**Background**
Builders of panel inspection machines need a stationary base that holds their moving bridge and work table still while people and pumps work nearby. The product is a granite machine base on a frame, with linear guides for the bridge. The bridge, drives and table are the builder's own.

**Goals**
- Carry a 350 kg bridge and 550 kg of table and panel.
- Give the bridge 1,800 mm of travel, made in 2 s without the stone hitting a stop. Three loose guide carriages per guide, for a later second axis, stay parked at the front.
- Isolate the stone: vertical natural frequency 3 Hz or lower.
- Return to height unaided when the load moves.
- Work surface flat to 5 µm over a square metre; guide seats parallel within 15 µm.
- One person levels the base on a floor uneven by 8 mm, with under 200 N on a hand spanner.
- The stone can be locked to the frame for transport.

**Constraints**
- Volume: 30 a year.
- At most 2,700 mm wide, 3,100 mm long, 1,350 mm high and 5 t.
- Work surface 910 mm above the floor, to suit the panel loader.
- The surface has fourteen 185 mm through openings on a grid of 448 x 540 mm, five by three with the middle place solid, and a recess 1,500 x 350 mm at front and rear. It needs M6 fixing points.
- The bridge bolts down on each side with four M8 screws on 80 x 160 mm; the sides are 2,200 mm apart.
- Clean room at 20 ±1 °C. Clean dry air at 6 bar arrives at the rear in a 6 mm tube. There is no electric supply.
- The maker works stone, plate, bar and tube, and has regular suppliers for castings, forgings, mouldings, extrusions, coatings and catalogue parts.

---

**What the stone has to put up with**

1. **Loads.** I rate the base for a 400 kg bridge and 600 kg of table, a tenth above the brief. With 3.7 t of stone, 4.7 t floats, or 46 kN. A 2.08 m stroke in 2 s needs 4 x 2.08 / 2² = 2.1 m/s², so the bridge pushes the stone with about 0.8 kN.

**Stone: one block or three**

2. **Separate beams.** Cutting slab and guide beams from one piece means a block 445 mm thick, about 8.5 t, most of it milled away. I use a 220 mm slab and two beams 200 wide and 225 high. Seven M16 bolts hold each beam. Two 20 mm dowels, bonded in the slab, enter a hole and a slot in the beam, so it lands in place and can still be aligned.

3. **Threads in stone.** Granite holds no thread, so 376 grooved stainless inserts are bonded in. An M16 at 100 N m pulls about 31 kN; over a bond 28 mm across and 100 long that is 3.6 MPa. The four M24 lifting inserts pass through the slab and have heads under it, so lifting doesn't depend on glue.

**Soft, yet level**

4. **Air springs.** Steel coils soft enough for 3 Hz would let the front sink nearly 6 mm as the bridge crosses, and leave it there. Rubber pads that sag 2 mm give 11 Hz. Air springs are soft, and valves restore their height without electricity.

5. **Five springs.** Four could carry the load. But the slab, taken at its weakest section over the 2,040 mm between springs, sags roughly 30 µm under its own weight. A fifth spring under the solid middle pushes up with 7.3 kN when the base is empty and takes back about 14 µm.

6. **Size and pressure.** The bought bellows are 300 mm across and act over about 258 mm, or 0.052 m². With the bridge at the front, a front spring carries 10.3 kN and needs 2.0 bar. The regulator gives 3.2 bar, and relief valves open at 4 bar.

7. **A tank under each spring.** The bellows alone hold about 3.6 litres, and their air gives 2.8 Hz before the rubber adds stiffness. A 4.4 litre tank brings the air's share down to 1.9 Hz; with the rubber I estimate 2.6 Hz. Using the legs themselves as tanks would make their welds to cap and foot plate air seals. Separate stainless tanks, 129 mm across, can be tested on the bench. A 2.5 mm throttle between bellows and tank damps the motion.

8. **Three valves.** Three points define a plane; a fourth valve would fight the others. Each front spring has its own valve, and the third feeds both rear springs and the centre one.

**Stops that also lock**

9. **Float.** The stone floats 12 mm each way, from pad to collar, and sways 6 mm before ten steel sleeves meet polyurethane liners. I estimate 5.5 mm of lift or drop and 4 mm of sway for a fast stroke. With the air off, the collars are turned over. Their 25 mm cups pass over the sleeves and clamp the stone down with 1 mm of squeeze.

10. **Caps.** An overfilled spring at 4 bar pushes with 21 kN, of which the bare stone takes 7.3. The other 13.7 kN pulls up on the cap 110 mm outside the leg. Over the centre post's 150 mm width, 23 mm plate sees about 114 MPa, half the yield of S235.

**Reaching five feet**

11. **Frame.** Four legs of 200 x 150 x 6 mm tube and a 150 mm square centre post stand straight under the springs. Ties of 150 mm tube join them. At a leg's hand hole 12 kN makes under 4 MPa; the tank that has to fit inside sets the section.

12. **Wedge feet.** A vertical levelling screw under the centre post would be a metre inside the frame. A wedge foot has a horizontal bolt, 65 mm above the floor, which a long socket extension reaches under the front tie. A 15° slope and 19 mm of wedge travel each way give ±5.1 mm, and one turn lifts 0.47 mm. The wedge takes about 6.3 kN to drive under 12 kN, so an M12 bolt needs some 15 N m, or 22 if the friction is high.

**Guides**

13. **Rails.** Two size 15 profile rails lie on each beam, 160 mm apart. Four blocks carry an aluminium saddle with the bridge's M8 threads. A 400 kg bridge puts about 0.5 kN on each of its eight blocks. Small stops keep the blocks on while they are pushed by hand; a driven bridge needs its own buffers, for which the beam ends have M8 inserts.

**Making it at 30 a year**

- Slab and beams: diamond milled, drilled and lapped. Inside corners of the recesses have 80 mm radii.
- Stand: sawn tube and laser-cut plate, welded and stress relieved. All five caps are then faced to one plane, from 25 mm plate to 23.
- Ramps, wedges and heads of the feet: milled from iron bar; 150 sets a year don't repay patterns.
- Sleeves, collars, rail stops and inserts: turned. Saddles and manifolds: milled; the saddles are then anodised.
- Tanks: sawn tube, turned flange and laser-cut bottom, welded.
- Props: sawn from 40 mm square bar, drilled and painted.
- Bought: bellows, rails and blocks, height valves, filter regulator, fittings, tube, clips and screws.

**Order of assembly**

1. Weld, relieve, machine and paint the stand; fit and level the feet.
2. Bond in the stop liners. Drop in the tanks and screw the springs over them.
3. Fit valves, manifolds, regulator and inlet. Lay the air tubes while the stand is open from above; none crosses to the stone. Screw the props to the front tie.
4. Bond the inserts, then finish lapping.
5. Lower the slab on the empty springs, then the beams over their dowels.
6. Screw the slab to the springs, fit the stops, then align and bolt the beams.
7. Fit rails, blocks, stops and saddles. Admit air, look for leaks and set the height.

**Check against the brief**

- Payload: met; 1 t centred from side to side needs 2.0 bar in the worst spring, and even the bridge's whole weight on one side would need 2.4 of the 3.2 bar supplied.
- Travel: met; 2,080 mm with the loose blocks parked, 280 over the 1,800 asked, from which the bridge's buffers take their room.
- Stroke in 2 s clear of the stops: to be tested. If the valves stay shut I expect 10 of the 12 mm to be used.
- Natural frequency: to be tested against 3 Hz; estimate 2.6 Hz loaded and, with the same rubber, 2.8 Hz empty. The bellows maker's stiffness figure has to confirm both before release.
- Return to height: to be tested for accuracy and time. One valve fills three springs, so the rear answers more slowly.
- Flatness and parallel seats: to be tested. The sag that the centre spring leaves has to be lapped out with the stone carried at its five spring points. I still have to work out how table and bridge bend it, and what heat adds: 1 °C between top and underside bows a metre by about 3 µm.
- Levelling range: met, 10.2 mm for a floor uneven by 8.
- Spanner force: to be tested; 22 N m is 88 N on a 250 mm spanner.
- Transport lock: to be tested. The turned collars clamp the stone down, but sideways only friction holds it until the sleeves meet their liners. What a lorry's braking puts on sleeves, screws and inserts must be calculated first; if it is too much, packers must fill the 6 mm.
- Size and mass: met; 2,400 x 2,740 x 1,203 mm and 4.40 t, within 2,700 x 3,100 x 1,350 mm and 5 t.
- Work surface: met; 586 + 104 + 220 = 910 mm.
- Openings, recesses and M6 points: met; fourteen 185 mm openings on 448 x 540 mm, two recesses of 1,500 x 350 mm and 108 full-depth M6 inserts.
- Bridge seats: met; four M8 on 80 x 160 mm, 2,200 mm apart.
- Air supply and no electricity: met, with a 6 mm push-in union at the rear.
- Clean room: not shown. The brief names no class; the buyer has to give it, and the feet's grease and the valves' exhaust be checked against it.

Two awkward jobs stay open: jacking points have yet to be laid down, and the buyer has still to be asked whether his fitters can do the work. The centre tank has no hand hole and is emptied through its mouth with the spring out. To change a bellows, the slab must be jacked up a little. A jack that slips could crush the fitter's hands, so four steel props carry the stone in both jobs before anyone reaches under it. They are 40 mm square and 112 long, 8 more than a spring's height: a spring, its air fitting unscrewed from below, can slide out over its 6 mm locating screws, and the collars still have 4 mm to go. With the air off, the corners are jacked in turn, and a prop is pushed in from the side onto each leg's cap, beside the stops. Until then the spring's own pad would catch the stone 92 mm above the cap. The first corner lifted takes half of the 46 kN. About 115 mm outside the leg, and over its 200 mm width, that puts some 150 MPa into the cap, two thirds of its yield. Between jobs the props are screwed to the top of the front tie, within reach through the recess.

design.py (build123d, millimetres) builds the pieces and their assembly, and ends with product, the parts list, where each made piece names the folder of its shop programs. Its other words: bodies: what moves as one, the first standing still; joins: how the copies of a body hold; joints: a tree, each at 0 in the pose drawn; stops: copies that meet at the end of a range; couples: gears, screws, belts and cables; followers: pushed along until they touch; springs: their two ends; order: each copy with the way it comes from, and how far; show: about six seconds of the product at work; carries: the load of its use; yearly: how many are made in a year; spec: the ratings, loads, sizes and flows of such a product; harnesses: wires and cables with their ends, holds and runs, cut to length. Part 1 of 2:

FILE: design.py
"""Granite gantry base: slab and rail beams on five air springs, a welded stand and wedge feet."""
from math import radians, tan

from build123d import *


# Screws
CLEAR = {4: 4.5, 5: 5.5, 6: 6.6, 8: 9, 10: 11, 12: 13.5, 16: 18}
CAP_HEAD = {4: (7, 3), 5: (8.5, 4), 6: (10, 5), 8: (13, 6), 16: (24, 14)}  # head, key
SINK = 2.24  # ISO 10642 head over thread
PORT_D, PORT_PITCH, PORT_DRILL, PORT_THREAD = 9.73, 0.907, 8.8, 9  # G1/8, ISO 228
BLIND_THREAD = 14
DRILL_POINT = tan(radians(20)) / 2  # height of a 140 degree point over its diameter

# Wedge foot
SHOE_W, SHOE_T, LIP_T, LIP_H = 218, 15, 10, 30
SHOE_TAIL, ANCHOR_X, ANCHOR_Y = 65, 90, 125  # two M12 floor anchors behind each leg
LIP_SCREW_X, LIP_SCREW_Z = 55, 22
CHEEK_L, CHEEK_H, CHEEK_T, CHEEK_CUT, CHEEK_SCREW_Y = 150, 100, 8, 15, 50
FOOT_W, FOOT_L, FOOT_H, FOOT_WALL = 150, 170, 85, 28
RAMP_H, RAMP_RUN, SLOPE, RAMP_THREAD, SHOE_SINK = 33, 102, 15, 18, 23
HEAD_H, HEAD_ROOF, HEAD_SEAT, HEAD_BORE_D = 31, 8, 19, 15
WEDGE_W, WEDGE_L, WEDGE_THREAD = 140, 76, 30
BOLT_DROP, BOLT_PITCH, BOLT_PLAY = 20, 1.75, 0.2
GUIDE_D, GUIDE_L, GUIDE_THREAD, GUIDE_HEAD_D, GUIDE_HEAD_H = 12, 35, 16, 18, 9  # ISO 7379 shoulder screw, M10
GUIDE_X, GUIDE_SUNK, GUIDE_PLAY, GUIDE_BORE_D, GUIDE_BORE_DEEP = 38, 11, 0.1, 19, 20.5
WALL_Y = (FOOT_L - FOOT_WALL) / 2
WEDGE_RUN = (FOOT_L - WEDGE_L) / 2 - FOOT_WALL  # each way from under the leg's axis, which stays 19 inside the wedge's face
WASHER_T, NUT_T, BEAM_WASHER_T = 2.5, 10.8, 3  # ISO 7089 M12, ISO 4032 M12, ISO 7089 M16
RISE = tan(radians(SLOPE))
WEDGE_THIN = FOOT_H - HEAD_ROOF - SHOE_T - RAMP_H + WEDGE_RUN * RISE
GUIDES = [(x, -WALL_Y) for x in (-GUIDE_X, GUIDE_X)]
HEAD_SCREWS = [(x, y) for x in (-60, 60) for y in (-WALL_Y, WALL_Y)]
SHOE_SCREWS = [(x, -45) for x in (-58, 58)]
ANCHORS = [(x, ANCHOR_Y) for x in (-ANCHOR_X, ANCHOR_X)]

# Stand
LEG_X, LEG_Y, LEG_W, LEG_L = 1020, 1085, 200, 455
TUBE, WALL, TUBE_R, TIE_Z = 150, 6, 9, 195
PLATE_T, CAP, CAP_L, SOLE_W = 23, 350, 405, 212
COVER_W, COVER_H, COVER_T, COVER_R, COVER_X = 120, 54, 2, 6, 495
HAND_W, HAND_H, HAND_R = 90, 36, 10
DUCT_D, VENT_D = 25, 8
COVER_SCREWS = [(x, y) for x in (-54, 54) for y in (-18, 0, 18)]
SPARE_TAPS, SPINE_TAP = [(x, y) for x in (-440, 440) for y in (-45, 45)] + [(-195, -30), (0, -30)], (-443, 0)
CAP_BACK = CAP_L - CAP / 2
LEG_Z = FOOT_H + PLATE_T
CAP_Z = LEG_Z + LEG_L + PLATE_T
END_TIE_L, SIDE_TIE_L = 2 * LEG_X - LEG_W, 2 * LEG_Y - TUBE
CROSS_TIE_L, SPINE_L = LEG_X - TUBE, LEG_Y - TUBE

# Air springs
SPRING_H, SPRING_PLATE, SPRING_PLATE_T, SPRING_PLATE_R = 104, 300, 10, 5
RING_D, RING_H, BELLOWS_D = 275, 18, 300
NECK_D, BEAD_D, BEAD_H, BEAD_SQUEEZE, BEAD_STRETCH, BEAD_GROOVE, PLY = 216, 240, 6, 1.5, 1, 3, 6
RING_CIRCLE, RING_SCREWS, RING_THREAD, RING_R, BEAD_SEAT_D, RING_SINK = 263, 8, 12, 4, 251, 14  # the seat leaves the squeezed bead room to spread
FLOAT = 12  # each way; a 400 kg bridge that makes its stroke in 2 s takes 5.5, and 10 with the valves shut
BUMPER_D, BUMPER_SEAT, PAD_D, PAD_T = 60, 3, 55, 8
PORT_AT, PORT_PASS_D, STOPS_AT, STOP_PASS_D = (0, 92), 20, [(-75, 185), (75, 185)], 62
SLEEVE_D, SLEEVE_BORE, COLLAR_D, COLLAR_T, COLLAR_BORE, LOCK_SQUEEZE = 40, 16.5, 76, 10, 40.5, 1
SWAY, LINER_RIM = 6, 8  # the bridge at 0.2 g sways the stone by 4
LINER_SEAT_D, LINER_SEAT = 80, 21  # spot face under the cap, and its distance from the cap's faced top
TANK_D, TANK_WALL, TANK_L = 129, 2, 360  # 4.4 litres in each leg bring the springs to 2.6 Hz
TANK_BOTTOM_T, TANK_SKIRT, TANK_PASS_D, DRAIN_AT = 6, 4, 136, (0, -35)
FLANGE_D, FLANGE_T, FLANGE_BORE, FLANGE_SEAT_D = 150, 10, 100, 151
THROTTLE_AT, THROTTLE_D = (0, -45), 2.5  # damps the air between bellows and tank
SEAL_BORE, SEAL_CORD, SEAL_SEAT_DEEP = 110, 4, 3
SPRING_SCREWS = [(x, y) for x in (-135, 135) for y in (-135, 135)]
LOCATORS = [(SPRING_PLATE / 2 + 5.5, -108), (133, -SPRING_PLATE / 2 - 5.5)]
CHAMBER_H = SPRING_H - 2 * SPRING_PLATE_T
BEAD_BORE = NECK_D - 2 * PLY + BEAD_STRETCH
SEAL_SEAT_D = SEAL_BORE + 2 * SEAL_CORD
BUMPER_H = CHAMBER_H - FLOAT - PAD_T + BUMPER_SEAT
SLEEVE_L = SPRING_H + LINER_SEAT + LINER_RIM + FLOAT
COLLAR_CUP = 2 * FLOAT + LOCK_SQUEEZE
LINER_BORE = SLEEVE_D + 2 * SWAY
PROP_W, PROP_L = 40, SPRING_H + 8  # lets a spring out over its locating screws, before the collars touch

# Height valves and plumbing
VALVE_W, VALVE_T, VALVE_H, VALVE_DROP, VALVE_SCREW_X, VALVE_PORT_X = 50, 30, 90, 30, 18, 10
TARGET_D, TARGET_T, HOSE_D, FITTING_H = 60, 3, 6, 16
REGULATOR_X, REGULATOR_BODY, REGULATOR_ENDS, REGULATOR_AXIS, BRACKET_T = -680, 40, (-75, 35), (22, 35), 2
MANIFOLD_W, MANIFOLD_L, MANIFOLD_H, MANIFOLD_EDGE, MANIFOLD_SCREW_Y = 36, 110, 30, 8, 45
GALLERY_X, GALLERY_Z, GALLERY_L, OUTLETS = 15, 13, 68, (40, 24, 8, -8)
ELBOW_H, ELBOW_AXIS, ELBOW_REACH, TUBE_SEAT = 24, 12, 23, 12  # a tube goes TUBE_SEAT deep into its fitting
RESTRICTOR_L = 65  # its release collar stands two fingers clear of the cap and its weld
INLET_X, INLET_W, INLET_H, INLET_T, INLET_RISE, INLET_HOLES = -830, 50, 95, 3, 20, [(x, -65) for x in (-15, 15)]
UNION_D, UNION_L, UNION_HEAD, UNION_FLATS, UNION_NUT_T, UNION_PASS_D = 14, 24, 6, 17, 4, 14.5  # M14 x 1 bulkhead union
VALVE_Y = CAP_BACK + VALVE_T / 2
SUPPLY_BAR, RELIEF_BAR = 3.2, 4

# Tube clips; a seat is x, y and turn on the top of a tie, whose +y side faces inboard
CLIP_W, CLIP_T, CLIP_AXIS, CLIP_RING_D, CLIP_BORE, CLIP_MOUTH = 12, 4, 7.5, 9, 5.9, 4.8
CLIP_LANES = {"Tube clip": (-20, -10, 10, 20), "Twin clip": (-10, 10)}
CLIP_PITCH, WALL_CLIPS, WALL_CLIP_Z = 280, 6, 40
CORNER_X, CORNER_Y, SKEW = 950, 45, 20  # the tubes pass the rear legs askew, to a clip on the side tie
DROP_Y, RISE_Y = 850, -780  # where a front valve's tube crosses the side tie's round edge, down to the outer wall and up again
MANIFOLD_SEATS = [(-440, 10, 0), (0, -30, -90)]  # supply; rear springs, midway between them
LEFT_SEATS = [(200, 0, 0), (470, 0, 0), (730, 45, SKEW)]
RIGHT_SEATS = [(-250, -45, 180), (-500, -45, 180), (-730, 45, 180 - SKEW)]
MIDDLE_SEATS = [(-120, 25, 0)]
SPINE_SEATS = [(i * CLIP_PITCH, 0, 180) for i in (1, 0, -1)]

# Slab
SLAB_W, SLAB_L, SLAB_T = 2400, 2500, 220
RECESS_W, RECESS_DEEP, RECESS_R = 1500, 350, 80
HOLE_D, HOLE_PITCH_X, HOLE_PITCH_Y = 185, 448, 540
GROUP_W, GROUP_L, GROUP_Y, GROUP_INNER_Y, GROUP_OUTER_Y = 92, 75, 722, 170, 240
SINGLE_INSERTS = [(675, -738), (705, -515), (675, -180), (675, 0), (675, 180), (225, -340), (160, -435), (310, -435),
                  (945, -865), (945, -1000), (825, -980), (852, -1165), (825, -1165), (985, -1165)]
LIFT_X, LIFT_Y, EAR_INSERT_X, EAR_INSERT_EDGE = 665, 505, 880, 35
BIG_HOLES = [(i * HOLE_PITCH_X, j * HOLE_PITCH_Y) for i in range(-2, 3) for j in (-1, 0, 1) if i or j]
SLAB_Z = CAP_Z + SPRING_H + SLAB_T
TALL_BLOCK, LOW_BLOCK = (62, 150, 45), (62, 200, 30)

# Beams and guides
BEAM_W, BEAM_H, NOSE_L, NOSE_H, ARRIS = 200, 225, 120, 90, 2
BEAM_BOLT_PITCH, BEAM_BOLT_STAGGER, BEAM_BORE_D = 390, 15, 35
BEAM_BORE_DEEP = 40
DOWEL_D, DOWEL_L, DOWEL_SUNK, DOWEL_X, DOWEL_Y = 20, 60, 40, 30, 1035
PILOT_D, PILOT_DEEP, PILOT_SLOT = 20.1, 25, 26  # a hole and a slot under each beam take the dowels dry
NOSE_INSERT_X, NOSE_INSERT_DROPS, BUFFER_INSERT_Y = 60, (15, 75), (-1350, -1318)
SWITCH_INSERTS = [(y, 55) for y in (-1230, -1180, 1180, 1230)]  # y, drop from the top
SCALE_INSERTS = [(-1035 + 420 * i + dy, 17) for i in range(6) for dy in (0, 60)]  # the whole stroke; midway between the rail's inserts
RAIL, RAIL_X, RAIL_PITCH, RAIL_HOLES, RAIL_FIRST, RAIL_END, RAIL_SEAT = 15, 80, 60, 44, -1305, 10, 9.7  # ISO 12090 size 15
RUNNER_W, RUNNER_L, RUNNER_H, RUNNER_GAP, RUNNER_HOLES = 34, 61.4, 28, 4.3, 26
RAIL_STOP_D, RAIL_STOP_H = 11, 6
RAIL_BORE_D, SPIGOT_D, SPIGOT_L = 7.5, 7.4, 5  # the stop's spigot bears in the rail's counterbore
SADDLE_L, SADDLE_H, SADDLE_Y, TUNNEL_W, TUNNEL_H = 240, 40, 1085, 120, 20
SADDLE_SEAT, SADDLE_BORE_D, BRIDGE_HOLES = 20.5, 8, [(x, y) for x in (-40, 40) for y in (-80, 80)]
BEAM_X, BEAM_TOP, NOSE_Y = (SLAB_W - BEAM_W) / 2, SLAB_Z + BEAM_H, -SLAB_L / 2 - NOSE_L
RAIL_YS = [RAIL_FIRST + RAIL_PITCH * i for i in range(RAIL_HOLES)]
RUNNER_YS = [RAIL_FIRST + RAIL_STOP_D / 2 + RUNNER_L * (i + 0.5) for i in range(3)]
SADDLE_RUNNERS = [(i * RAIL_X, j * (SADDLE_L - RUNNER_L) / 2) for i in (-1, 1) for j in (-1, 1)]
SADDLE_SCREWS = [(x + i * RUNNER_HOLES / 2, y + j * RUNNER_HOLES / 2) for x, y in SADDLE_RUNNERS for i in (-1, 1) for j in (-1, 1)]
STROKE = SADDLE_Y - SADDLE_L / 2 - RUNNER_YS[-1] - RUNNER_L / 2
OVERRUN = RAIL_YS[-1] - RAIL_STOP_D / 2 - SADDLE_Y - SADDLE_L / 2

# Bonded inserts: hole in the stone, length, thread and its depth
INSERT_SUNK, GLUE_ROOM = 0.3, 2
INSERTS = {"M4": (10, 42, 4, 12), "M6": (12, 52, 6, 16), "M8": (15, 65, 8, 20), "M16": (28, 100, 16, 38),
           "M6 short": (12, 15, 6, 9), "M24": (36, SLAB_T - 2 * INSERT_SUNK, 24, 45)}
# Their screws take M4 4, M6 9, short M6 2.5, M8 20 and M16 100 N m, which puts about 4 MPa on the epoxy
BOND_GAP, GROOVE_W, GROOVE_DEEP, GROOVES = 0.1, 2, 0.5, (0.2, 0.4, 0.6, 0.8)
LIFT_HEAD_D, LIFT_HEAD_H, LIFT_SEAT_D = 54, 10, 56  # the M24 lifting inserts pass through the slab, which lies on their heads

DOWN, FRONT, REAR = Rot(180, 0, 0), Rot(90, 0, 0), Rot(-90, 0, 0)
ON = (Align.CENTER, Align.CENTER, Align.MIN)
UNDER = (Align.CENTER, Align.CENTER, Align.MAX)
SIDES = (-1, 1)


def at(points, z=0, turn=Rot()):
    return [Pos(x, y, z) * turn for x, y in points]


def on_tie(seats):
    return [Pos(x, y, TUBE / 2) * Rot(0, 0, turn) for x, y, turn in seats]


def each(outer, *inner):
    """Every inner place within every outer one."""
    return [a * b for a in outer for b in inner]


def socket(kind):
    """Diameter and depth of an insert's blind hole."""
    hole, length, *_ = INSERTS[kind]
    return hole, length + GLUE_ROOM


def beam_bolts(side):
    return [(side * BEAM_BOLT_STAGGER * (1 if i % 2 else -1), i * BEAM_BOLT_PITCH) for i in range(-3, 4)]


def beam_dowels(side):
    return [(-side * DOWEL_X, j * DOWEL_Y) for j in SIDES]


def beam_inserts(side):
    """Mouths of a beam's inserts by kind, z out of the stone. The right beam also takes the scale."""
    top = [(i * RAIL_X, y) for i in SIDES for y in RAIL_YS] + [(0, y) for y in BUFFER_INSERT_Y]
    ends = Pos(0, NOSE_Y) * FRONT, Pos(0, -NOSE_Y) * REAR  # for the buffers that come with bridge and drives
    inner = SWITCH_INSERTS + (SCALE_INSERTS if side > 0 else [])
    return {"M4": at(top, BEAM_H) + [Pos(-side * BEAM_W / 2, y, BEAM_H - drop) * Rot(0, -side * 90, 0) for y, drop in inner],
            "M8": [Pos(i * NOSE_INSERT_X, 0, BEAM_H - drop) * end for end in ends for i in SIDES for drop in NOSE_INSERT_DROPS]}


# Stations: front left, front right, rear left, rear right, centre. Their +y side faces inboard.
STATIONS = [Pos(i * LEG_X, j * LEG_Y) * Rot(0, 0, 90 + 90 * j) for j in SIDES for i in SIDES] + [Pos()]
BEAM_BOLTS = [(s * BEAM_X + x, y) for s in SIDES for x, y in beam_bolts(s)]
DOWELS = [(s * BEAM_X + x, y) for s in SIDES for x, y in beam_dowels(s)]
GROUPS = [(i * HOLE_PITCH_X, j * y) for i in range(-2, 3) for j in SIDES
          for y in (GROUP_Y, GROUP_OUTER_Y if abs(i) == 2 else GROUP_INNER_Y)]
SLAB_INSERTS = {
    "M6": each(at(GROUPS), *GridLocations(GROUP_W, GROUP_L, 2, 2)) + at([(i * x, y) for i in SIDES for x, y in SINGLE_INSERTS]),
    "M6 short": [Pos(i * EAR_INSERT_X, -SLAB_L / 2, z) * FRONT for i in SIDES for z in (-EAR_INSERT_EDGE, EAR_INSERT_EDGE - SLAB_T)],
    "M8": each(STATIONS, *at(SPRING_SCREWS, -SLAB_T, DOWN)),
    "M16": at(BEAM_BOLTS) + each(STATIONS, *at(STOPS_AT, -SLAB_T, DOWN))}
LIFTS = at([(i * LIFT_X, j * LIFT_Y) for i in SIDES for j in SIDES], -SLAB_T, DOWN)
RING_HOLES = [(p.position.X, p.position.Y) for p in PolarLocations(RING_CIRCLE / 2, RING_SCREWS, 180 / RING_SCREWS)]


# ---- Stone

def make_slab():
    """Origin on the top face."""
    with BuildPart() as slab:
        with BuildSketch() as plan:
            Rectangle(SLAB_W, SLAB_L)
            with GridLocations(0, SLAB_L, 1, 2):
                Rectangle(RECESS_W, 2 * RECESS_DEEP, mode=Mode.SUBTRACT)
            fillet([v for v in plan.vertices() if abs(v.X) < BEAM_X], RECESS_R)
            with Locations(BIG_HOLES):
                Circle(HOLE_D / 2, mode=Mode.SUBTRACT)
        extrude(amount=-SLAB_T)
        corners = [e for e in slab.edges().filter_by(Axis.Z) if abs(e.center().X) > BEAM_X]
        chamfer(slab.edges().filter_by(Plane.XY) + corners, ARRIS)
        for kind, mouths in SLAB_INSERTS.items():
            hole, depth = socket(kind)
            with Locations(mouths):
                Hole(hole / 2, depth)
        with Locations(LIFTS):
            CounterBoreHole(INSERTS["M24"][0] / 2, LIFT_SEAT_D / 2, LIFT_HEAD_H + INSERT_SUNK)
        with Locations(DOWELS):
            Hole(DOWEL_D / 2 + BOND_GAP, DOWEL_SUNK)
    return slab.part


def make_beam(side):
    front, rear = beam_dowels(side)
    with BuildPart() as beam:
        with BuildSketch(Plane.YZ):
            Polygon((0, 0), (0, BEAM_H), (NOSE_Y, BEAM_H), (NOSE_Y, BEAM_H - NOSE_H), (-SLAB_L / 2, 0), align=None)
            mirror(about=Plane.YZ)
        extrude(amount=BEAM_W / 2, both=True)
        knees = beam.edges().filter_by(Axis.X).sort_by(Axis.Z)[:4]
        chamfer(beam.edges() - knees, ARRIS)
        with Locations(at(beam_bolts(side), BEAM_H)):
            CounterBoreHole(CLEAR[16] / 2, BEAM_BORE_D / 2, BEAM_BORE_DEEP)
        with BuildSketch():
            with Locations(front):
                Circle(PILOT_D / 2)
            with Locations(rear):
                SlotOverall(PILOT_SLOT, PILOT_D, rotation=90)
        extrude(amount=PILOT_DEEP, mode=Mode.SUBTRACT)
        for kind, mouths in beam_inserts(side).items():
            hole, depth = socket(kind)
            with Locations(mouths):
                Hole(hole / 2, depth)
    return beam.part


def make_left_beam():
    return make_beam(-1)


def make_right_beam():
    return make_beam(1)


def make_setting_block(size):
    with BuildPart() as block:
        Box(*size, align=ON)
        chamfer(block.edges(), ARRIS / 2)
    return block.part


def make_insert(kind):
    """Origin on the end that goes in last. Grooves key it into the epoxy, and a closed bottom keeps that out of the thread."""
    hole, length, thread, tapped = INSERTS[kind]
    radius, lifting = hole / 2 - BOND_GAP, kind == "M24"
    with BuildPart() as insert:
        with BuildSketch(Plane.XZ):
            Rectangle(radius, length, align=(Align.MIN, Align.MAX))
            with Locations([(radius, -length * share) for share in GROOVES]):
                Rectangle(2 * GROOVE_DEEP, GROOVE_W, mode=Mode.SUBTRACT)
        revolve()
        if lifting:
            Cylinder(LIFT_HEAD_D / 2, LIFT_HEAD_H, align=UNDER)
        with Locations((0, 0, -length if lifting else 0)):
            Hole(thread / 2, tapped)
    return insert.part


def make_bush(outer, bore, length):
    with BuildPart() as bush:
        Cylinder(outer / 2, length, align=ON)
        Hole(bore / 2)
    return bush.part


# ---- Guides

def make_rail():
    with BuildPart() as rail:
        with BuildSketch(Plane.XZ.offset(RAIL_END - RAIL_FIRST)):
            Rectangle(RAIL, RAIL, align=(Align.CENTER, Align.MIN))
            with Locations([(i * RAIL / 2, RAIL / 2) for i in SIDES]):
                Circle(2, mode=Mode.SUBTRACT)
        extrude(amount=-(RAIL_YS[-1] - RAIL_FIRST + 2 * RAIL_END))
        with Locations([(0, y, RAIL) for y in RAIL_YS]):
            CounterBoreHole(CLEAR[4] / 2, RAIL_BORE_D / 2, RAIL - RAIL_SEAT)
    return rail.part


def make_runner():
    """Steel body between two end caps; its ball rows run in the rail's grooves."""
    with BuildPart() as runner:
        with Locations((0, 0, RUNNER_GAP)):
            Box(RUNNER_W - 2, RUNNER_L, RUNNER_H - RUNNER_GAP - 1, align=ON)
            chamfer(runner.edges().filter_by(Axis.Y, reverse=True), 1.5)
            Box(RUNNER_W, RUNNER_L - 18, RUNNER_H - RUNNER_GAP, align=ON)
        with BuildSketch(Plane.XZ):
            Rectangle(RAIL + 0.1, RAIL + 0.05, align=(Align.CENTER, Align.MIN))
            with Locations([(i * RAIL / 2, RAIL / 2) for i in SIDES]):
                Circle(1.97, mode=Mode.SUBTRACT)
        extrude(amount=RUNNER_L, both=True, mode=Mode.SUBTRACT)
        with Locations((0, 0, RUNNER_H)), GridLocations(RUNNER_HOLES, RUNNER_HOLES, 2, 2):
            Hole(4 / 2, 6)
    return runner.part


def make_rail_stop():
    """Keeps the blocks on the rail while they are pushed by hand; a driven bridge stops on its own buffers."""
    with BuildPart() as stop:
        Cylinder(RAIL_STOP_D / 2, RAIL_STOP_H, align=ON)
        Cylinder(SPIGOT_D / 2, SPIGOT_L, align=UNDER)
        Hole(CLEAR[4] / 2)
    return stop.part


def make_saddle():
    with BuildPart() as saddle:
        Box(BEAM_W, SADDLE_L, SADDLE_H, align=ON)
        Box(TUNNEL_W, SADDLE_L, TUNNEL_H, align=ON, mode=Mode.SUBTRACT)
        with Locations(at(SADDLE_SCREWS, SADDLE_H)):
            CounterBoreHole(CLEAR[4] / 2, SADDLE_BORE_D / 2, SADDLE_H - SADDLE_SEAT)
        with Locations(BRIDGE_HOLES):
            Hole(8 / 2)
    return saddle.part


# ---- Stand

LOCATOR_TAPS = [(i * x, y) for i in SIDES for x, y in LOCATORS]
VALVE_TAPS = [Pos(i * VALVE_SCREW_X, CAP_BACK, -PLATE_T / 2) * REAR for i in SIDES]
REGULATOR_SEAT = Pos(REGULATOR_X, TUBE / 2, TUBE / 2)
BRACKET_HOLES = [Pos(i * 28, 0, -30) * REAR for i in SIDES]
REGULATOR_TAPS = each([REGULATOR_SEAT], *BRACKET_HOLES)
INLET_SEAT = Pos(INLET_X, -TUBE / 2, TUBE / 2 + REGULATOR_AXIS[1]) * FRONT
MANIFOLD_TAPS = each(on_tie(MANIFOLD_SEATS), *[Pos(0, j * MANIFOLD_SCREW_Y) for j in SIDES])
FRONT_TIE_TAPS = at(SPARE_TAPS, TUBE / 2)
REAR_TIE_TAPS = MANIFOLD_TAPS + REGULATOR_TAPS + each([INLET_SEAT], *at(INLET_HOLES)) + on_tie(LEFT_SEATS + MIDDLE_SEATS + RIGHT_SEATS)
WALL_TAPS = [Pos(p.position.X, -TUBE / 2, WALL_CLIP_Z) * FRONT for p in GridLocations(CLIP_PITCH, 0, WALL_CLIPS, 1)]
CORNER_TAPS = at([(i * CORNER_X, CORNER_Y) for i in SIDES], TUBE / 2)
SPINE_TAPS = on_tie(SPINE_SEATS) + at([SPINE_TAP], -TUBE / 2, DOWN)


def tube_section(width):
    """EN 10210 hollow section."""
    with BuildSketch() as section:
        RectangleRounded(width, TUBE, TUBE_R)
        RectangleRounded(width - 2 * WALL, TUBE - 2 * WALL, TUBE_R - WALL, mode=Mode.SUBTRACT)
    return section.sketch


def make_leg():
    """The duct in the back wall vents the leg into the side tie."""
    with BuildPart() as leg:
        extrude(tube_section(LEG_W), LEG_L)
        with BuildSketch(Plane.XZ), Locations((0, TIE_Z - LEG_Z)):
            RectangleRounded(HAND_W, HAND_H, HAND_R)
            with Locations(COVER_SCREWS):
                Circle(4 / 2)
        extrude(amount=TUBE, mode=Mode.SUBTRACT)
        with Locations(Pos(0, TUBE / 2, TIE_Z - LEG_Z) * REAR):
            Hole(DUCT_D / 2, WALL)
    return leg.part


def make_centre_post():
    with BuildPart() as post:
        extrude(tube_section(TUBE), LEG_L)
        with Locations(Pos(0, TUBE / 2, LEG_L / 2) * REAR):
            Hole(VENT_D / 2, WALL)
    return post.part


def make_tie(length, hole, mouths):
    """A tube along x with holes in its walls."""
    with BuildPart() as tie:
        extrude(Plane.YZ * tube_section(TUBE), length / 2, both=True)
        with Locations(mouths):
            Hole(hole / 2, WALL)
    return tie.part


def make_end_tie(taps=FRONT_TIE_TAPS):
    """The hole in the back wall vents the tie into the spine."""
    with BuildPart() as tie:
        add(make_tie(END_TIE_L, 5, taps))
        with BuildSketch(Plane.XZ), GridLocations(2 * COVER_X, 0, 2, 1):
            RectangleRounded(HAND_W, HAND_H, HAND_R)
            with Locations(COVER_SCREWS):
                Circle(4 / 2)
        extrude(amount=TUBE, mode=Mode.SUBTRACT)
        with Locations(Pos(0, TUBE / 2) * REAR):
            Hole(VENT_D / 2, WALL)
    return tie.part


def make_rear_end_tie():
    """Tapped for the air supply and its tubes."""
    return make_end_tie(REAR_TIE_TAPS)


def make_side_tie():
    """Alike at both ends, so that it fits either side."""
    return make_tie(SIDE_TIE_L, 5, WALL_TAPS + CORNER_TAPS)


def make_spine():
    return make_tie(SPINE_L, 5, SPINE_TAPS)


def make_cross_tie():
    return make_tie(CROSS_TIE_L, VENT_D, [Pos(0, 0, TUBE / 2)])


def make_cap():
    with BuildPart() as cap:
        with Locations((0, (CAP_L - CAP) / 2)):
            Box(CAP, CAP_L, PLATE_T, align=UNDER)
        chamfer(cap.edges().group_by(Axis.Z)[-1], ARRIS)
        with BuildSketch(), Locations((0, (CAP_L - CAP) / 2)):
            RectangleRounded(CAP, CAP_L, SPRING_PLATE_R)
        extrude(amount=-PLATE_T, mode=Mode.INTERSECT)
        with Locations(SPRING_SCREWS):
            Hole(8 / 2)
        with Locations(LOCATOR_TAPS):
            Hole(6 / 2, BLIND_THREAD)
        with Locations(PORT_AT):
            Hole(PORT_PASS_D / 2)
        with Locations(at(STOPS_AT, -PLATE_T, DOWN)):
            CounterBoreHole(STOP_PASS_D / 2, LINER_SEAT_D / 2, PLATE_T - LINER_SEAT)
        CounterBoreHole(TANK_PASS_D / 2, FLANGE_SEAT_D / 2, FLANGE_T)
        with Locations(VALVE_TAPS):
            Hole(5 / 2, BLIND_THREAD)
    return cap.part


def make_foot_plate():
    with BuildPart() as plate:
        Box(SOLE_W, FOOT_L, PLATE_T, align=ON)
        fillet(plate.edges().filter_by(Axis.Z), SPRING_PLATE_R)
        with Locations(at(HEAD_SCREWS, 0, DOWN)):
            Hole(8 / 2, BLIND_THREAD)
    return plate.part


def make_cover():
    with BuildPart() as cover:
        with BuildSketch():
            RectangleRounded(COVER_W, COVER_H, COVER_R)
            with Locations(COVER_SCREWS):
                Circle(CLEAR[4] / 2, mode=Mode.SUBTRACT)
        extrude(amount=COVER_T)
    return cover.part


# ---- Wedge foot

LIP = Pos(0, -FOOT_L / 2) * FRONT
LIP_SCREWS = [(i * LIP_SCREW_X, LIP_SCREW_Z) for i in SIDES]
RAMP_TAPS = each([Pos(0, 0, -SHOE_T) * LIP], *at(LIP_SCREWS))
CHEEKS = [Location(Plane((i * SHOE_W / 2, 0, 0), x_dir=(0, i, 0), z_dir=(i, 0, 0))) for i in SIDES]
CHEEK_SCREWS = [(i * CHEEK_SCREW_Y, SHOE_T / 2) for i in SIDES]


def make_shoe():
    with BuildPart() as shoe:
        with Locations((0, SHOE_TAIL / 2)):
            Box(SHOE_W, FOOT_L + SHOE_TAIL, SHOE_T, align=ON)
        fillet(shoe.edges().filter_by(Axis.Z).group_by(Axis.Y)[-1], SPRING_PLATE_R)
        with Locations(ANCHORS):
            Hole(CLEAR[12] / 2)
        with Locations(at(SHOE_SCREWS, 0, DOWN)):
            CounterSinkHole(CLEAR[10] / 2, SHOE_SINK / 2, counter_sink_angle=90)
        with Locations(each(CHEEKS, *at(CHEEK_SCREWS))):
            Hole(5 / 2, BLIND_THREAD)
    return shoe.part


def make_shoe_lip():
    with BuildPart() as lip:
        Box(SHOE_W, LIP_H, LIP_T, align=(Align.CENTER, Align.MIN, Align.MIN))
        with Locations(LIP_SCREWS):
            Hole(CLEAR[6] / 2)
    return lip.part


def make_cheek():
    """Guards the open side of the greased wedge."""
    with BuildPart() as cheek:
        with BuildSketch() as outline:
            Rectangle(CHEEK_L, CHEEK_H, align=(Align.CENTER, Align.MIN))
            chamfer(outline.vertices().group_by(Axis.Y)[-1], CHEEK_CUT)
        extrude(amount=CHEEK_T)
        with Locations(at(CHEEK_SCREWS, CHEEK_T)):
            CounterSinkHole(CLEAR[5] / 2, 5 * SINK / 2, counter_sink_angle=90)
    return cheek.part


def make_ramp():
    """It slides on the guide screws, and hangs on their heads when the stand is lifted."""
    front, crest = -FOOT_L / 2, FOOT_WALL - FOOT_L / 2
    with BuildPart() as ramp:
        with BuildSketch(Plane.YZ):
            Polygon((front, 0), (crest + RAMP_RUN, 0), (crest + RAMP_RUN, RAMP_H - RAMP_RUN * RISE), (crest, RAMP_H), (front, RAMP_H), align=None)
        extrude(amount=FOOT_W / 2, both=True)
        with Locations(at(GUIDES, 0, DOWN)):
            CounterBoreHole((GUIDE_D + GUIDE_PLAY) / 2, GUIDE_BORE_D / 2, GUIDE_BORE_DEEP)
        with Locations(at(SHOE_SCREWS, 0, DOWN)):
            Hole(10 / 2, RAMP_THREAD)
        with Locations(RAMP_TAPS):
            Hole(6 / 2, BLIND_THREAD)
    return ramp.part


def make_wedge():
    """Origin on the top edge of the thin end, which carries the M12 thread."""
    with BuildPart() as wedge:
        with BuildSketch(Plane.YZ):
            Polygon((0, 0), (0, -WEDGE_THIN), (WEDGE_L, -WEDGE_THIN - WEDGE_L * RISE), (WEDGE_L, 0), align=None)
        extrude(amount=WEDGE_W / 2, both=True)
        with Locations(Pos(0, WEDGE_L, HEAD_ROOF - BOLT_DROP) * REAR):
            CounterBoreHole(12 / 2, CLEAR[12] / 2, WEDGE_L - WEDGE_THREAD)
    return wedge.part


def make_foot_head():
    """The wedge slides under the roof; the walls carry the bolt and end the travel."""
    with BuildPart() as head:
        Box(FOOT_W, FOOT_L, HEAD_H, align=UNDER)
        with Locations((0, 0, -HEAD_ROOF)):
            Box(FOOT_W, FOOT_L - 2 * FOOT_WALL, HEAD_H, align=UNDER, mode=Mode.SUBTRACT)
        with Locations(Pos(0, 0, -BOLT_DROP) * FRONT):
            Hole(CLEAR[12] / 2)
        with Locations(at(GUIDES, -HEAD_H, DOWN)):
            CounterBoreHole(10 / 2, (GUIDE_D + GUIDE_PLAY) / 2, GUIDE_SUNK)
        with Locations(at(HEAD_SCREWS, -HEAD_H, DOWN)):
            CounterBoreHole(CLEAR[8] / 2, HEAD_BORE_D / 2, HEAD_H - HEAD_SEAT)
    return head.part


# ---- Air spring

def make_top_plate():
    """Fitted upside down. The ring's screws are sunk into the face at z = 0; the groove centres the bead and backs it from inside."""
    with BuildPart() as plate:
        with BuildSketch():
            RectangleRounded(SPRING_PLATE, SPRING_PLATE, SPRING_PLATE_R)
            with Locations(SPRING_SCREWS):
                Circle(CLEAR[8] / 2, mode=Mode.SUBTRACT)
        extrude(amount=SPRING_PLATE_T)
        with BuildSketch(Plane.XY.offset(SPRING_PLATE_T)):
            Circle(BEAD_SEAT_D / 2)
            Circle(BEAD_BORE / 2, mode=Mode.SUBTRACT)
        extrude(amount=-BEAD_GROOVE, mode=Mode.SUBTRACT)
        with Locations(at(RING_HOLES, 0, DOWN)):
            CounterSinkHole(CLEAR[6] / 2, RING_SINK / 2, counter_sink_angle=90)
    return plate.part


def make_base_plate():
    with BuildPart() as plate:
        add(make_top_plate())
        with Locations(PORT_AT):
            Hole(PORT_D / 2)
        with Locations(THROTTLE_AT):
            Hole(THROTTLE_D / 2)
        with Locations((0, 0, SPRING_PLATE_T)):
            Hole(BUMPER_D / 2, BUMPER_SEAT)
    return plate.part


def make_bead_ring():
    with BuildPart() as ring:
        Cylinder(RING_D / 2, RING_H, align=ON)
        with Locations(DOWN):
            CounterBoreHole(NECK_D / 2, BEAD_SEAT_D / 2, BEAD_H - BEAD_GROOVE)
        fillet(ring.edges().group_by(Axis.Z)[-1], RING_R)
        with Locations(at(RING_HOLES, 0, DOWN)):
            Hole(6 / 2, RING_THREAD)  # blind: the rubber rolls on the other face
    return ring.part


def make_bellows():
    """One convolution about its middle, with the beads at their free size."""
    lobe, height = CHAMBER_H - 2 * RING_H, CHAMBER_H + 2 * BEAD_GROOVE
    with BuildPart() as bellows:
        with BuildSketch(Plane.XZ):
            SlotOverall(BELLOWS_D, lobe)
            Rectangle(NECK_D, height)
            with GridLocations(0, height - BEAD_H - BEAD_SQUEEZE, 1, 2):
                Rectangle(BEAD_D, BEAD_H + BEAD_SQUEEZE)
            SlotOverall(BELLOWS_D - 2 * PLY, lobe - 2 * PLY, mode=Mode.SUBTRACT)
            Rectangle(NECK_D - 2 * PLY, SPRING_H, mode=Mode.SUBTRACT)
            split(bisect_by=Plane.YZ)
        revolve()
    return bellows.part


def make_bumper():
    with BuildPart() as bumper:
        Cylinder(BUMPER_D / 2 - BOND_GAP, BUMPER_H, align=ON)
        chamfer(bumper.edges().sort_by(Axis.Z)[-1], ARRIS)
    return bumper.part


def make_disc(across, thickness):
    with BuildPart() as disc:
        Cylinder(across / 2, thickness, align=ON)
    return disc.part


def make_bumper_pad():
    return make_disc(PAD_D, PAD_T)


def make_stop_sleeve():
    """Screwed straight to the slab, so that a stop loads neither the spring's plate nor its screws."""
    return make_bush(SLEEVE_D, SLEEVE_BORE, SLEEVE_L)


def make_stop_collar():
    """Turned over, with the air off, its cup passes over the sleeve and clamps the stone to the stand for transport."""
    with BuildPart() as collar:
        Cylinder(COLLAR_D / 2, COLLAR_T + COLLAR_CUP, align=ON)
        with Locations((0, 0, COLLAR_T + COLLAR_CUP)):
            CounterBoreHole(CLEAR[16] / 2, COLLAR_BORE / 2, COLLAR_CUP)
    return collar.part


def make_stop_liner():
    """Cushions the sleeve in the cap's hole, and the collar under the cap."""
    with BuildPart() as liner:
        Cylinder(STOP_PASS_D / 2 - BOND_GAP, LINER_SEAT, align=ON)
        Cylinder(COLLAR_D / 2, LINER_RIM, align=UNDER)
        Hole(LINER_BORE / 2)
    return liner.part


def make_prop():
    """Stands between cap and slab while a spring is out. Drawn as stowed, lying on the front tie."""
    with BuildPart() as prop:
        Box(PROP_L, PROP_W, PROP_W, align=ON)
        chamfer(prop.edges(), ARRIS / 2)
        Hole(CLEAR[5] / 2)
    return prop.part


def make_tank_flange():
    """Hangs in the cap under the base plate, which is the tank's lid."""
    with BuildPart() as flange:
        Cylinder(FLANGE_D / 2, FLANGE_T, align=UNDER)
        CounterBoreHole(FLANGE_BORE / 2, SEAL_SEAT_D / 2, SEAL_SEAT_DEEP)
    return flange.part


def make_tank_tube():
    return make_bush(TANK_D, TANK_D - 2 * TANK_WALL, TANK_L)


def make_tank_bottom():
    """Set into the tube, whose skirt takes the fillet weld."""
    with BuildPart() as bottom:
        Cylinder(TANK_D / 2 - TANK_WALL - BOND_GAP, TANK_BOTTOM_T, align=ON)
        with Locations(DRAIN_AT):
            Hole(PORT_D / 2)
    return bottom.part


def make_tank_seal():
    with BuildPart() as seal:
        Torus((SEAL_BORE + SEAL_CORD) / 2, SEAL_CORD / 2)
    return seal.part


# ---- Air supply

REGULATOR_PORTS = [Pos(x, *REGULATOR_AXIS) * Rot(0, 90 * i, 0) for x, i in zip(REGULATOR_ENDS, SIDES)]
ELBOW_PORT = Pos(ELBOW_REACH, 0, ELBOW_AXIS) * Rot(0, 90, 0)
VALVE_PORTS = at([(i * VALVE_PORT_X, 0) for i in SIDES], -VALVE_DROP - FITTING_H, DOWN)
UNION_PORTS = [Pos(0, 0, UNION_HEAD), Pos(0, 0, -UNION_L) * DOWN]


def make_manifold():
    with BuildPart() as block:
        with Locations((MANIFOLD_W / 2 - MANIFOLD_EDGE, 0)):
            Box(MANIFOLD_W, MANIFOLD_L, MANIFOLD_H, align=ON)
        with GridLocations(0, 2 * MANIFOLD_SCREW_Y, 1, 2):
            Hole(CLEAR[5] / 2)
        with Locations(Pos(GALLERY_X, MANIFOLD_L / 2, GALLERY_Z) * REAR):
            CounterBoreHole(PORT_DRILL / 2, PORT_D / 2, PORT_THREAD, GALLERY_L)
            with Locations((0, 0, -GALLERY_L)):
                Cone(0, PORT_DRILL / 2, DRILL_POINT * PORT_DRILL, align=UNDER, mode=Mode.SUBTRACT)
        with Locations([(GALLERY_X, y, MANIFOLD_H) for y in OUTLETS]):
            CounterBoreHole(PORT_DRILL / 2, PORT_D / 2, PORT_THREAD, MANIFOLD_H - GALLERY_Z)
    return block.part


def make_target():
    return make_disc(TARGET_D, TARGET_T)


def make_valve():
    """Origin level with the cap's top; supply and outlet point down."""
    with BuildPart() as valve:
        with Locations((0, 0, -VALVE_DROP)):
            Box(VALVE_W, VALVE_T, VALVE_H, align=ON)
            with GridLocations(2 * VALVE_PORT_X, 0, 2, 1):
                Cylinder(6, FITTING_H, align=UNDER)
        with Locations(VALVE_PORTS):
            CounterBoreHole(2, HOSE_D / 2, TUBE_SEAT, FITTING_H)
        with Locations((0, 0, VALVE_H - VALVE_DROP)):
            Hole(5, 55)
        with Locations([Pos(i * VALVE_SCREW_X, 0, -PLATE_T / 2) * REAR for i in SIDES]):
            Hole(CLEAR[5] / 2)
    return valve.part


def make_plunger():
    """Origin at the tip, above the knurled ring that sets the height."""
    with BuildPart() as plunger:
        Cylinder(4.95, 80, align=UNDER)
        with Locations((0, 0, -12)):
            Cylinder(11, 8, align=UNDER)
    return plunger.part


def make_fitting(length):
    """Round push-in body on a G1/8 stud."""
    # Its sealing ring and key socket, and a restrictor's orifice, are not drawn
    with BuildPart() as fitting:
        Cylinder(7, length, align=ON)
        Cylinder(PORT_D / 2, 7, align=UNDER)
        with Locations((0, 0, length)):
            CounterBoreHole(2, HOSE_D / 2, TUBE_SEAT)
    return fitting.part


def make_elbow():
    """Push-in banjo that swivels on a hollow G1/8 screw; a key tightens it from above, between its neighbours."""
    with BuildPart() as elbow:
        Cylinder(7, ELBOW_H, align=ON)
        Cylinder(PORT_D / 2, 7, align=UNDER)
        with BuildSketch(Plane.XY.offset(ELBOW_H)):
            RegularPolygon(5 / 2, 6, major_radius=False)
        extrude(amount=-4, mode=Mode.SUBTRACT)
        with Locations(ELBOW_PORT):
            Cylinder(6, ELBOW_REACH, align=UNDER)
            CounterBoreHole(2, HOSE_D / 2, TUBE_SEAT, ELBOW_REACH)
        with Locations((0, 0, ELBOW_AXIS + 3)):
            Cylinder(2.5, ELBOW_H, align=UNDER, mode=Mode.SUBTRACT)
    return elbow.part


def make_inlet_bracket():
    """Origin on the union's axis. It leads a pull on the shop's hose into the stand."""
    with BuildPart() as bracket:
        with BuildSketch():
            with Locations((0, INLET_RISE - INLET_H / 2)):
                RectangleRounded(INLET_W, INLET_H, COVER_R)
            Circle(UNION_PASS_D / 2, mode=Mode.SUBTRACT)
            with Locations(INLET_HOLES):
                Circle(CLEAR[5] / 2, mode=Mode.SUBTRACT)
        extrude(amount=INLET_T)
    return bracket.part


def make_inlet_union():
    """Origin under its hexagon; push-in at both ends."""
    with BuildPart() as union:
        with BuildSketch():
            RegularPolygon(UNION_FLATS / 2, 6, major_radius=False)
        extrude(amount=UNION_HEAD)
        Cylinder(UNION_D / 2, UNION_L, align=UNDER)
        with Locations(UNION_PORTS):
            CounterBoreHole(2, HOSE_D / 2, TUBE_SEAT)
    return union.part


def make_clip(kind):
    """The tubes run along x and snap into its open rings."""
    lanes = CLIP_LANES[kind]
    with BuildPart() as clip:
        with BuildSketch(Plane.YZ):
            Rectangle(2 * lanes[-1] + CLIP_RING_D, CLIP_T, align=(Align.CENTER, Align.MIN))
            with Locations([(y, CLIP_AXIS) for y in lanes]):
                Circle(CLIP_RING_D / 2)
                Circle(CLIP_BORE / 2, mode=Mode.SUBTRACT)
                Rectangle(CLIP_MOUTH, CLIP_RING_D, align=(Align.CENTER, Align.MIN), mode=Mode.SUBTRACT)
        extrude(amount=CLIP_W / 2, both=True)
        Hole(CLEAR[5] / 2)
    return clip.part


def make_screw_in_valve(length):
    """A relief or drain valve: G1/8 stud, hexagon and knurled cap."""
    with BuildPart() as valve:
        with BuildSketch():
            RegularPolygon(13 / 2, 6, major_radius=False)
        extrude(amount=8)
        Cylinder(6, length, align=ON)
        Cylinder(PORT_D / 2, 6, align=UNDER)
    return valve.part


def make_filter_regulator():
    """Shut-off valve and regulator along x, on a bracket; origin on the tie's top edge. The gauge looks out over the tie."""
    inlet, outlet = REGULATOR_ENDS
    with BuildPart() as unit:
        Box(80, BRACKET_T, 80, align=(Align.CENTER, Align.MIN, Align.CENTER))
        with Locations(BRACKET_HOLES):
            Hole(CLEAR[5] / 2)
        with Locations((0, *REGULATOR_AXIS)):
            with Locations((-REGULATOR_BODY / 2, 0)):
                Box(2 * REGULATOR_BODY, REGULATOR_BODY, REGULATOR_BODY)
            Cylinder(16, 85, align=UNDER)  # bowl
            Cylinder(14, 65, align=ON)  # pressure knob
            with Locations((-REGULATOR_BODY, 0)):
                Cylinder(15, 40, align=ON)  # shut-off knob
            with Locations(FRONT):
                Cylinder(18, 45, align=ON)  # gauge
        with BuildSketch(Plane.YZ.offset(inlet)), Locations(REGULATOR_AXIS):
            Circle(7)
        extrude(amount=outlet - inlet)
        with Locations(REGULATOR_PORTS):
            CounterBoreHole(2, HOSE_D / 2, TUBE_SEAT)
    return unit.part


# ---- Standard parts

def make_screw(standard, d, length):
    head, key = CAP_HEAD.get(d, (0, 0))
    with BuildPart() as screw:
        Cylinder(d / 2, length, align=UNDER)
        if standard == "ISO4017":
            with BuildSketch():
                RegularPolygon(0.75 * d, 6, major_radius=False)
            extrude(amount=0.625 * d)
            return screw.part
        if standard == "ISO4762":
            Cylinder(head / 2, d, align=ON)
        elif standard == "ISO7380":
            Cylinder(0.95 * d, 0.55 * d, align=ON)
            fillet(screw.edges().sort_by(Axis.Z)[-1], 0.5 * d)
        else:
            Cone(d / 2, SINK * d / 2, (SINK - 1) * d / 2, align=UNDER)
        with BuildSketch(screw.faces().sort_by(Axis.Z)[-1]):
            RegularPolygon((key if standard == "ISO4762" else 0.62 * d) / 2, 6, major_radius=False)
        extrude(amount=-0.4 * d, mode=Mode.SUBTRACT)
    return screw.part


def make_guide_screw():
    """Origin on the shoulder's end."""
    with BuildPart() as screw:
        Cylinder(10 / 2, GUIDE_THREAD, align=UNDER)
        Cylinder(GUIDE_D / 2, GUIDE_L, align=ON)
        with Locations((0, 0, GUIDE_L)):
            Cylinder(GUIDE_HEAD_D / 2, GUIDE_HEAD_H, align=ON)
        with BuildSketch(screw.faces().sort_by(Axis.Z)[-1]):
            RegularPolygon(6 / 2, 6, major_radius=False)
        extrude(amount=-5, mode=Mode.SUBTRACT)
    return screw.part


def make_nut(d=12, flats=18, thickness=NUT_T):
    with BuildPart() as nut:
        with BuildSketch():
            RegularPolygon(flats / 2, 6, major_radius=False)
            Circle(d / 2, mode=Mode.SUBTRACT)
        extrude(amount=thickness)
    return nut.part


def make_pin(d, length):
    with BuildPart() as pin:
        Cylinder(d / 2, length, align=ON)
        chamfer(pin.edges().filter_by(GeomType.CIRCLE), d / 10)
    return pin.part


# ---- Places

ALONG_Y = Rot(0, 0, 90)
CAPS = each(STATIONS, Pos(0, 0, CAP_Z))
TOPS = each(CAPS, Pos(0, 0, SPRING_H) * DOWN)
END_TIES = [Pos(0, j * LEG_Y, TIE_Z) * Rot(0, 0, 90 + 90 * j) for j in SIDES]
SIDE_TIES = [Pos(i * LEG_X, 0, TIE_Z) * Rot(0, 0, 90 * i) for i in SIDES]  # tapped wall outward
SPINES = [Pos(0, -LEG_Y / 2, TIE_Z) * ALONG_Y * DOWN, Pos(0, LEG_Y / 2, TIE_Z) * ALONG_Y]
COVERS = each(STATIONS[:4], Pos(0, -TUBE / 2, TIE_Z) * FRONT) + each(END_TIES, *[Pos(i * COVER_X, -TUBE / 2) * FRONT for i in SIDES])
BOLT_FRONT = Pos(0, -FOOT_L / 2, FOOT_H - BOLT_DROP) * FRONT
BOLT_REAR = Pos(0, FOOT_L / 2, FOOT_H - BOLT_DROP) * REAR
STOPS = each(CAPS, *at(STOPS_AT, SPRING_H - SLEEVE_L))
TANKS = each(CAPS, Pos(0, 0, -FLANGE_T - TANK_L))
PROPS = each(END_TIES[:1], *FRONT_TIE_TAPS[:4])
VALVES = each(CAPS[:3], Pos(0, VALVE_Y))
REGULATOR = END_TIES[1] * REGULATOR_SEAT
INLET_BRACKET = END_TIES[1] * INLET_SEAT
UNION = INLET_BRACKET * Pos(0, 0, INLET_T)
MANIFOLDS = each(END_TIES[1:], *on_tie(MANIFOLD_SEATS))
INLETS = each(MANIFOLDS, Pos(GALLERY_X, MANIFOLD_L / 2, GALLERY_Z) * REAR)
# Elbows: to the front left, rear and front right valves; to the rear left, centre and rear right springs; from the regulator.
ELBOWS = [manifold * Pos(GALLERY_X, y, MANIFOLD_H) * Rot(0, 0, turn) for manifold, turns in zip(MANIFOLDS, [(0, 0, 180), (90, 180, -90)])
          for y, turn in zip(OUTLETS[:1] + OUTLETS[2:], turns)] + [INLETS[0] * Rot(0, 0, 180)]
RELIEFS = each(MANIFOLDS, Pos(GALLERY_X, OUTLETS[1], MANIFOLD_H))
SPRING_PORTS = each(CAPS, Pos(*PORT_AT) * DOWN)
# Each row of clips leads away from the manifolds, along the clips' +x.
LEFT_ROW = each(END_TIES[1:], *on_tie(LEFT_SEATS)) + [SIDE_TIES[0] * CORNER_TAPS[0] * Rot(0, 0, SKEW - 90)]

RIGHT_ROW = each(END_TIES[1:], *on_tie(RIGHT_SEATS)) + [SIDE_TIES[1] * CORNER_TAPS[1] * Rot(0, 0, -SKEW - 90)]
MIDDLE_ROW, SPINE_ROW = each(END_TIES[1:], *on_tie(MIDDLE_SEATS)), each(SPINES[1:], *on_tie(SPINE_SEATS))
LEFT_WALL, RIGHT_WALL = each(SIDE_TIES[:1], *WALL_TAPS), each(each(SIDE_TIES[1:], *WALL_TAPS[::-1]), Rot(0, 0, 180))
CLIPS = {"Tube clip": LEFT_ROW, "Twin clip": MIDDLE_ROW + RIGHT_ROW + SPINE_ROW + LEFT_WALL + RIGHT_WALL}
BEAMS = [Pos(s * BEAM_X, 0, SLAB_Z) for s in SIDES]
RAILS = each(BEAMS, *[Pos(i * RAIL_X, 0, BEAM_H) for i in SIDES])
RAIL_STOPS = each(RAILS, Pos(0, RAIL_YS[0], RAIL), Pos(0, RAIL_YS[-1], RAIL))
SADDLES = each(BEAMS, Pos(0, SADDLE_Y, BEAM_H + RUNNER_H))
STONES = {"Slab-1": (Pos(0, 0, SLAB_Z), SLAB_INSERTS | {"M24": LIFTS}),
          "Left beam-1": (BEAMS[0], beam_inserts(-1)), "Right beam-1": (BEAMS[1], beam_inserts(1))}
BONDED = {kind: [(stone, place * mouth * Pos(0, 0, -INSERT_SUNK)) for stone, (place, mouths) in STONES.items() for mouth in mouths.get(kind, [])]
          for kind in INSERTS}
SCREWS = {  # standard, thread, length, places
    "Lip screw": ("ISO4762", 6, 20, each(each(STATIONS, LIP), *at(LIP_SCREWS, LIP_T))),
    "Cheek screw": ("ISO10642", 5, 16, each(each(STATIONS, *CHEEKS), *at(CHEEK_SCREWS, CHEEK_T))),
    "Shoe screw": ("ISO10642", 10, 30, each(STATIONS, *at(SHOE_SCREWS, (SHOE_SINK - 10 * SINK) / 2, DOWN))),
    "Head screw": ("ISO4762", 8, 30, each(STATIONS, *at(HEAD_SCREWS, FOOT_H - HEAD_SEAT, DOWN))),
    "Levelling bolt": ("ISO4017", 12, 200, each(STATIONS, BOLT_FRONT * Pos(0, 0, WASHER_T))),
    "Cover screw": ("ISO7380", 4, 8, each(COVERS, *at(COVER_SCREWS, COVER_T))),
    "Blanking screw": ("ISO7380", 5, 8, each(END_TIES[:1], *FRONT_TIE_TAPS[4:]) + [SPINES[0] * SPINE_TAPS[-1]]
                       + [tie * tap for tie, tap in zip(SIDE_TIES, CORNER_TAPS[::-1])]),
    "Regulator screw": ("ISO7380", 5, 8, each(each(END_TIES[1:], *REGULATOR_TAPS), Pos(0, 0, BRACKET_T))),
    "Prop screw": ("ISO4762", 5, 50, each(PROPS, Pos(0, 0, PROP_W))),
    "Inlet screw": ("ISO7380", 5, 10, each([UNION], *at(INLET_HOLES))),
    "Clip screw": ("ISO7380", 5, 10, each(CLIPS["Tube clip"] + CLIPS["Twin clip"], Pos(0, 0, CLIP_T))),
    "Locating screw": ("ISO4762", 6, 12, [cap * Pos(i * x, y) for cap, i in zip(CAPS, (1, -1, -1, 1)) for x, y in LOCATORS]),
    "Ring screw": ("ISO10642", 6, 20, each(CAPS + TOPS, *at(RING_HOLES, (RING_SINK - 6 * SINK) / 2, DOWN))),
    "Spring screw": ("ISO4762", 8, 25, each(CAPS + TOPS, *at(SPRING_SCREWS, SPRING_PLATE_T))),
    "Stop screw": ("ISO4762", 16, 180, each(STOPS, DOWN * Pos(0, 0, COLLAR_T))),
    "Valve screw": ("ISO4762", 5, 40, each(VALVES, *[Pos(i * VALVE_SCREW_X, VALVE_T / 2, -PLATE_T / 2) * REAR for i in SIDES])),
    "Manifold screw": ("ISO4762", 5, 40, each(each(END_TIES[1:], *MANIFOLD_TAPS), Pos(0, 0, MANIFOLD_H))),
    "Beam bolt": ("ISO4762", 16, 220, at(BEAM_BOLTS, BEAM_TOP - BEAM_BORE_DEEP + BEAM_WASHER_T)),
    "Rail screw": ("ISO4762", 4, 20, each(RAILS, *[Pos(0, y, RAIL_SEAT) for y in RAIL_YS[1:-1]])),
    "Rail stop screw": ("ISO4762", 4, 30, each(RAIL_STOPS, Pos(0, 0, RAIL_STOP_H))),
    "Saddle screw": ("ISO4762", 4, 25, each(SADDLES, *at(SADDLE_SCREWS, SADDLE_SEAT)))}


def copies(piece, places):
    return [place * piece for place in places]


def screws(name):
    *size, places = SCREWS[name]
    return copies(make_screw(*size), places)


def inserts(kind):
    return copies(make_insert(kind), [place for _, place in BONDED[kind]])


if __name__ == "__main__":
    assembly = Compound(children=[
        *copies(make_leg(), each(STATIONS[:4], Pos(0, 0, LEG_Z))),  # Leg
        Pos(0, 0, LEG_Z) * make_centre_post(),  # Centre post-1
        END_TIES[0] * make_end_tie(),  # End tie-1
        END_TIES[1] * make_rear_end_tie(),  # Rear end tie-1
        *copies(make_side_tie(), SIDE_TIES),  # Side tie
        *copies(make_spine(), SPINES),  # Spine
        *copies(make_cross_tie(), [Pos(i * LEG_X / 2, 0, TIE_Z) * DOWN for i in SIDES]),  # Cross tie
        *copies(make_cap(), CAPS),  # Cap
        *copies(make_tank_flange(), CAPS),  # Tank flange
        *copies(make_tank_tube(), TANKS),  # Tank tube
        *copies(make_tank_bottom(), each(TANKS, Pos(0, 0, TANK_SKIRT))),  # Tank bottom
        *copies(make_screw_in_valve(20), each(TANKS, Pos(*DRAIN_AT, TANK_SKIRT) * DOWN)),  # Drain valve
        *copies(make_tank_seal(), each(CAPS, Pos(0, 0, -SEAL_SEAT_DEEP / 2))),  # Tank seal
        *copies(make_foot_plate(), each(STATIONS, Pos(0, 0, FOOT_H))),  # Foot plate
        *copies(make_cover(), COVERS),  # Cover
        *screws("Cover screw"),  # Cover screw
        *screws("Blanking screw"),  # Blanking screw
        *copies(make_prop(), PROPS),  # Prop
        *screws("Prop screw"),  # Prop screw
        *copies(make_shoe(), STATIONS),  # Shoe
        *copies(make_shoe_lip(), each(STATIONS, LIP)),  # Shoe lip
        *copies(make_cheek(), each(STATIONS, *CHEEKS)),  # Cheek
        *copies(make_ramp(), each(STATIONS, Pos(0, 0, SHOE_T))),  # Ramp
        *copies(make_guide_screw(), each(STATIONS, *at(GUIDES, FOOT_H - HEAD_H + GUIDE_SUNK, DOWN))),  # Guide screw
        *copies(make_wedge(), each(STATIONS, Pos(0, -WEDGE_L / 2, FOOT_H - HEAD_ROOF))),  # Wedge
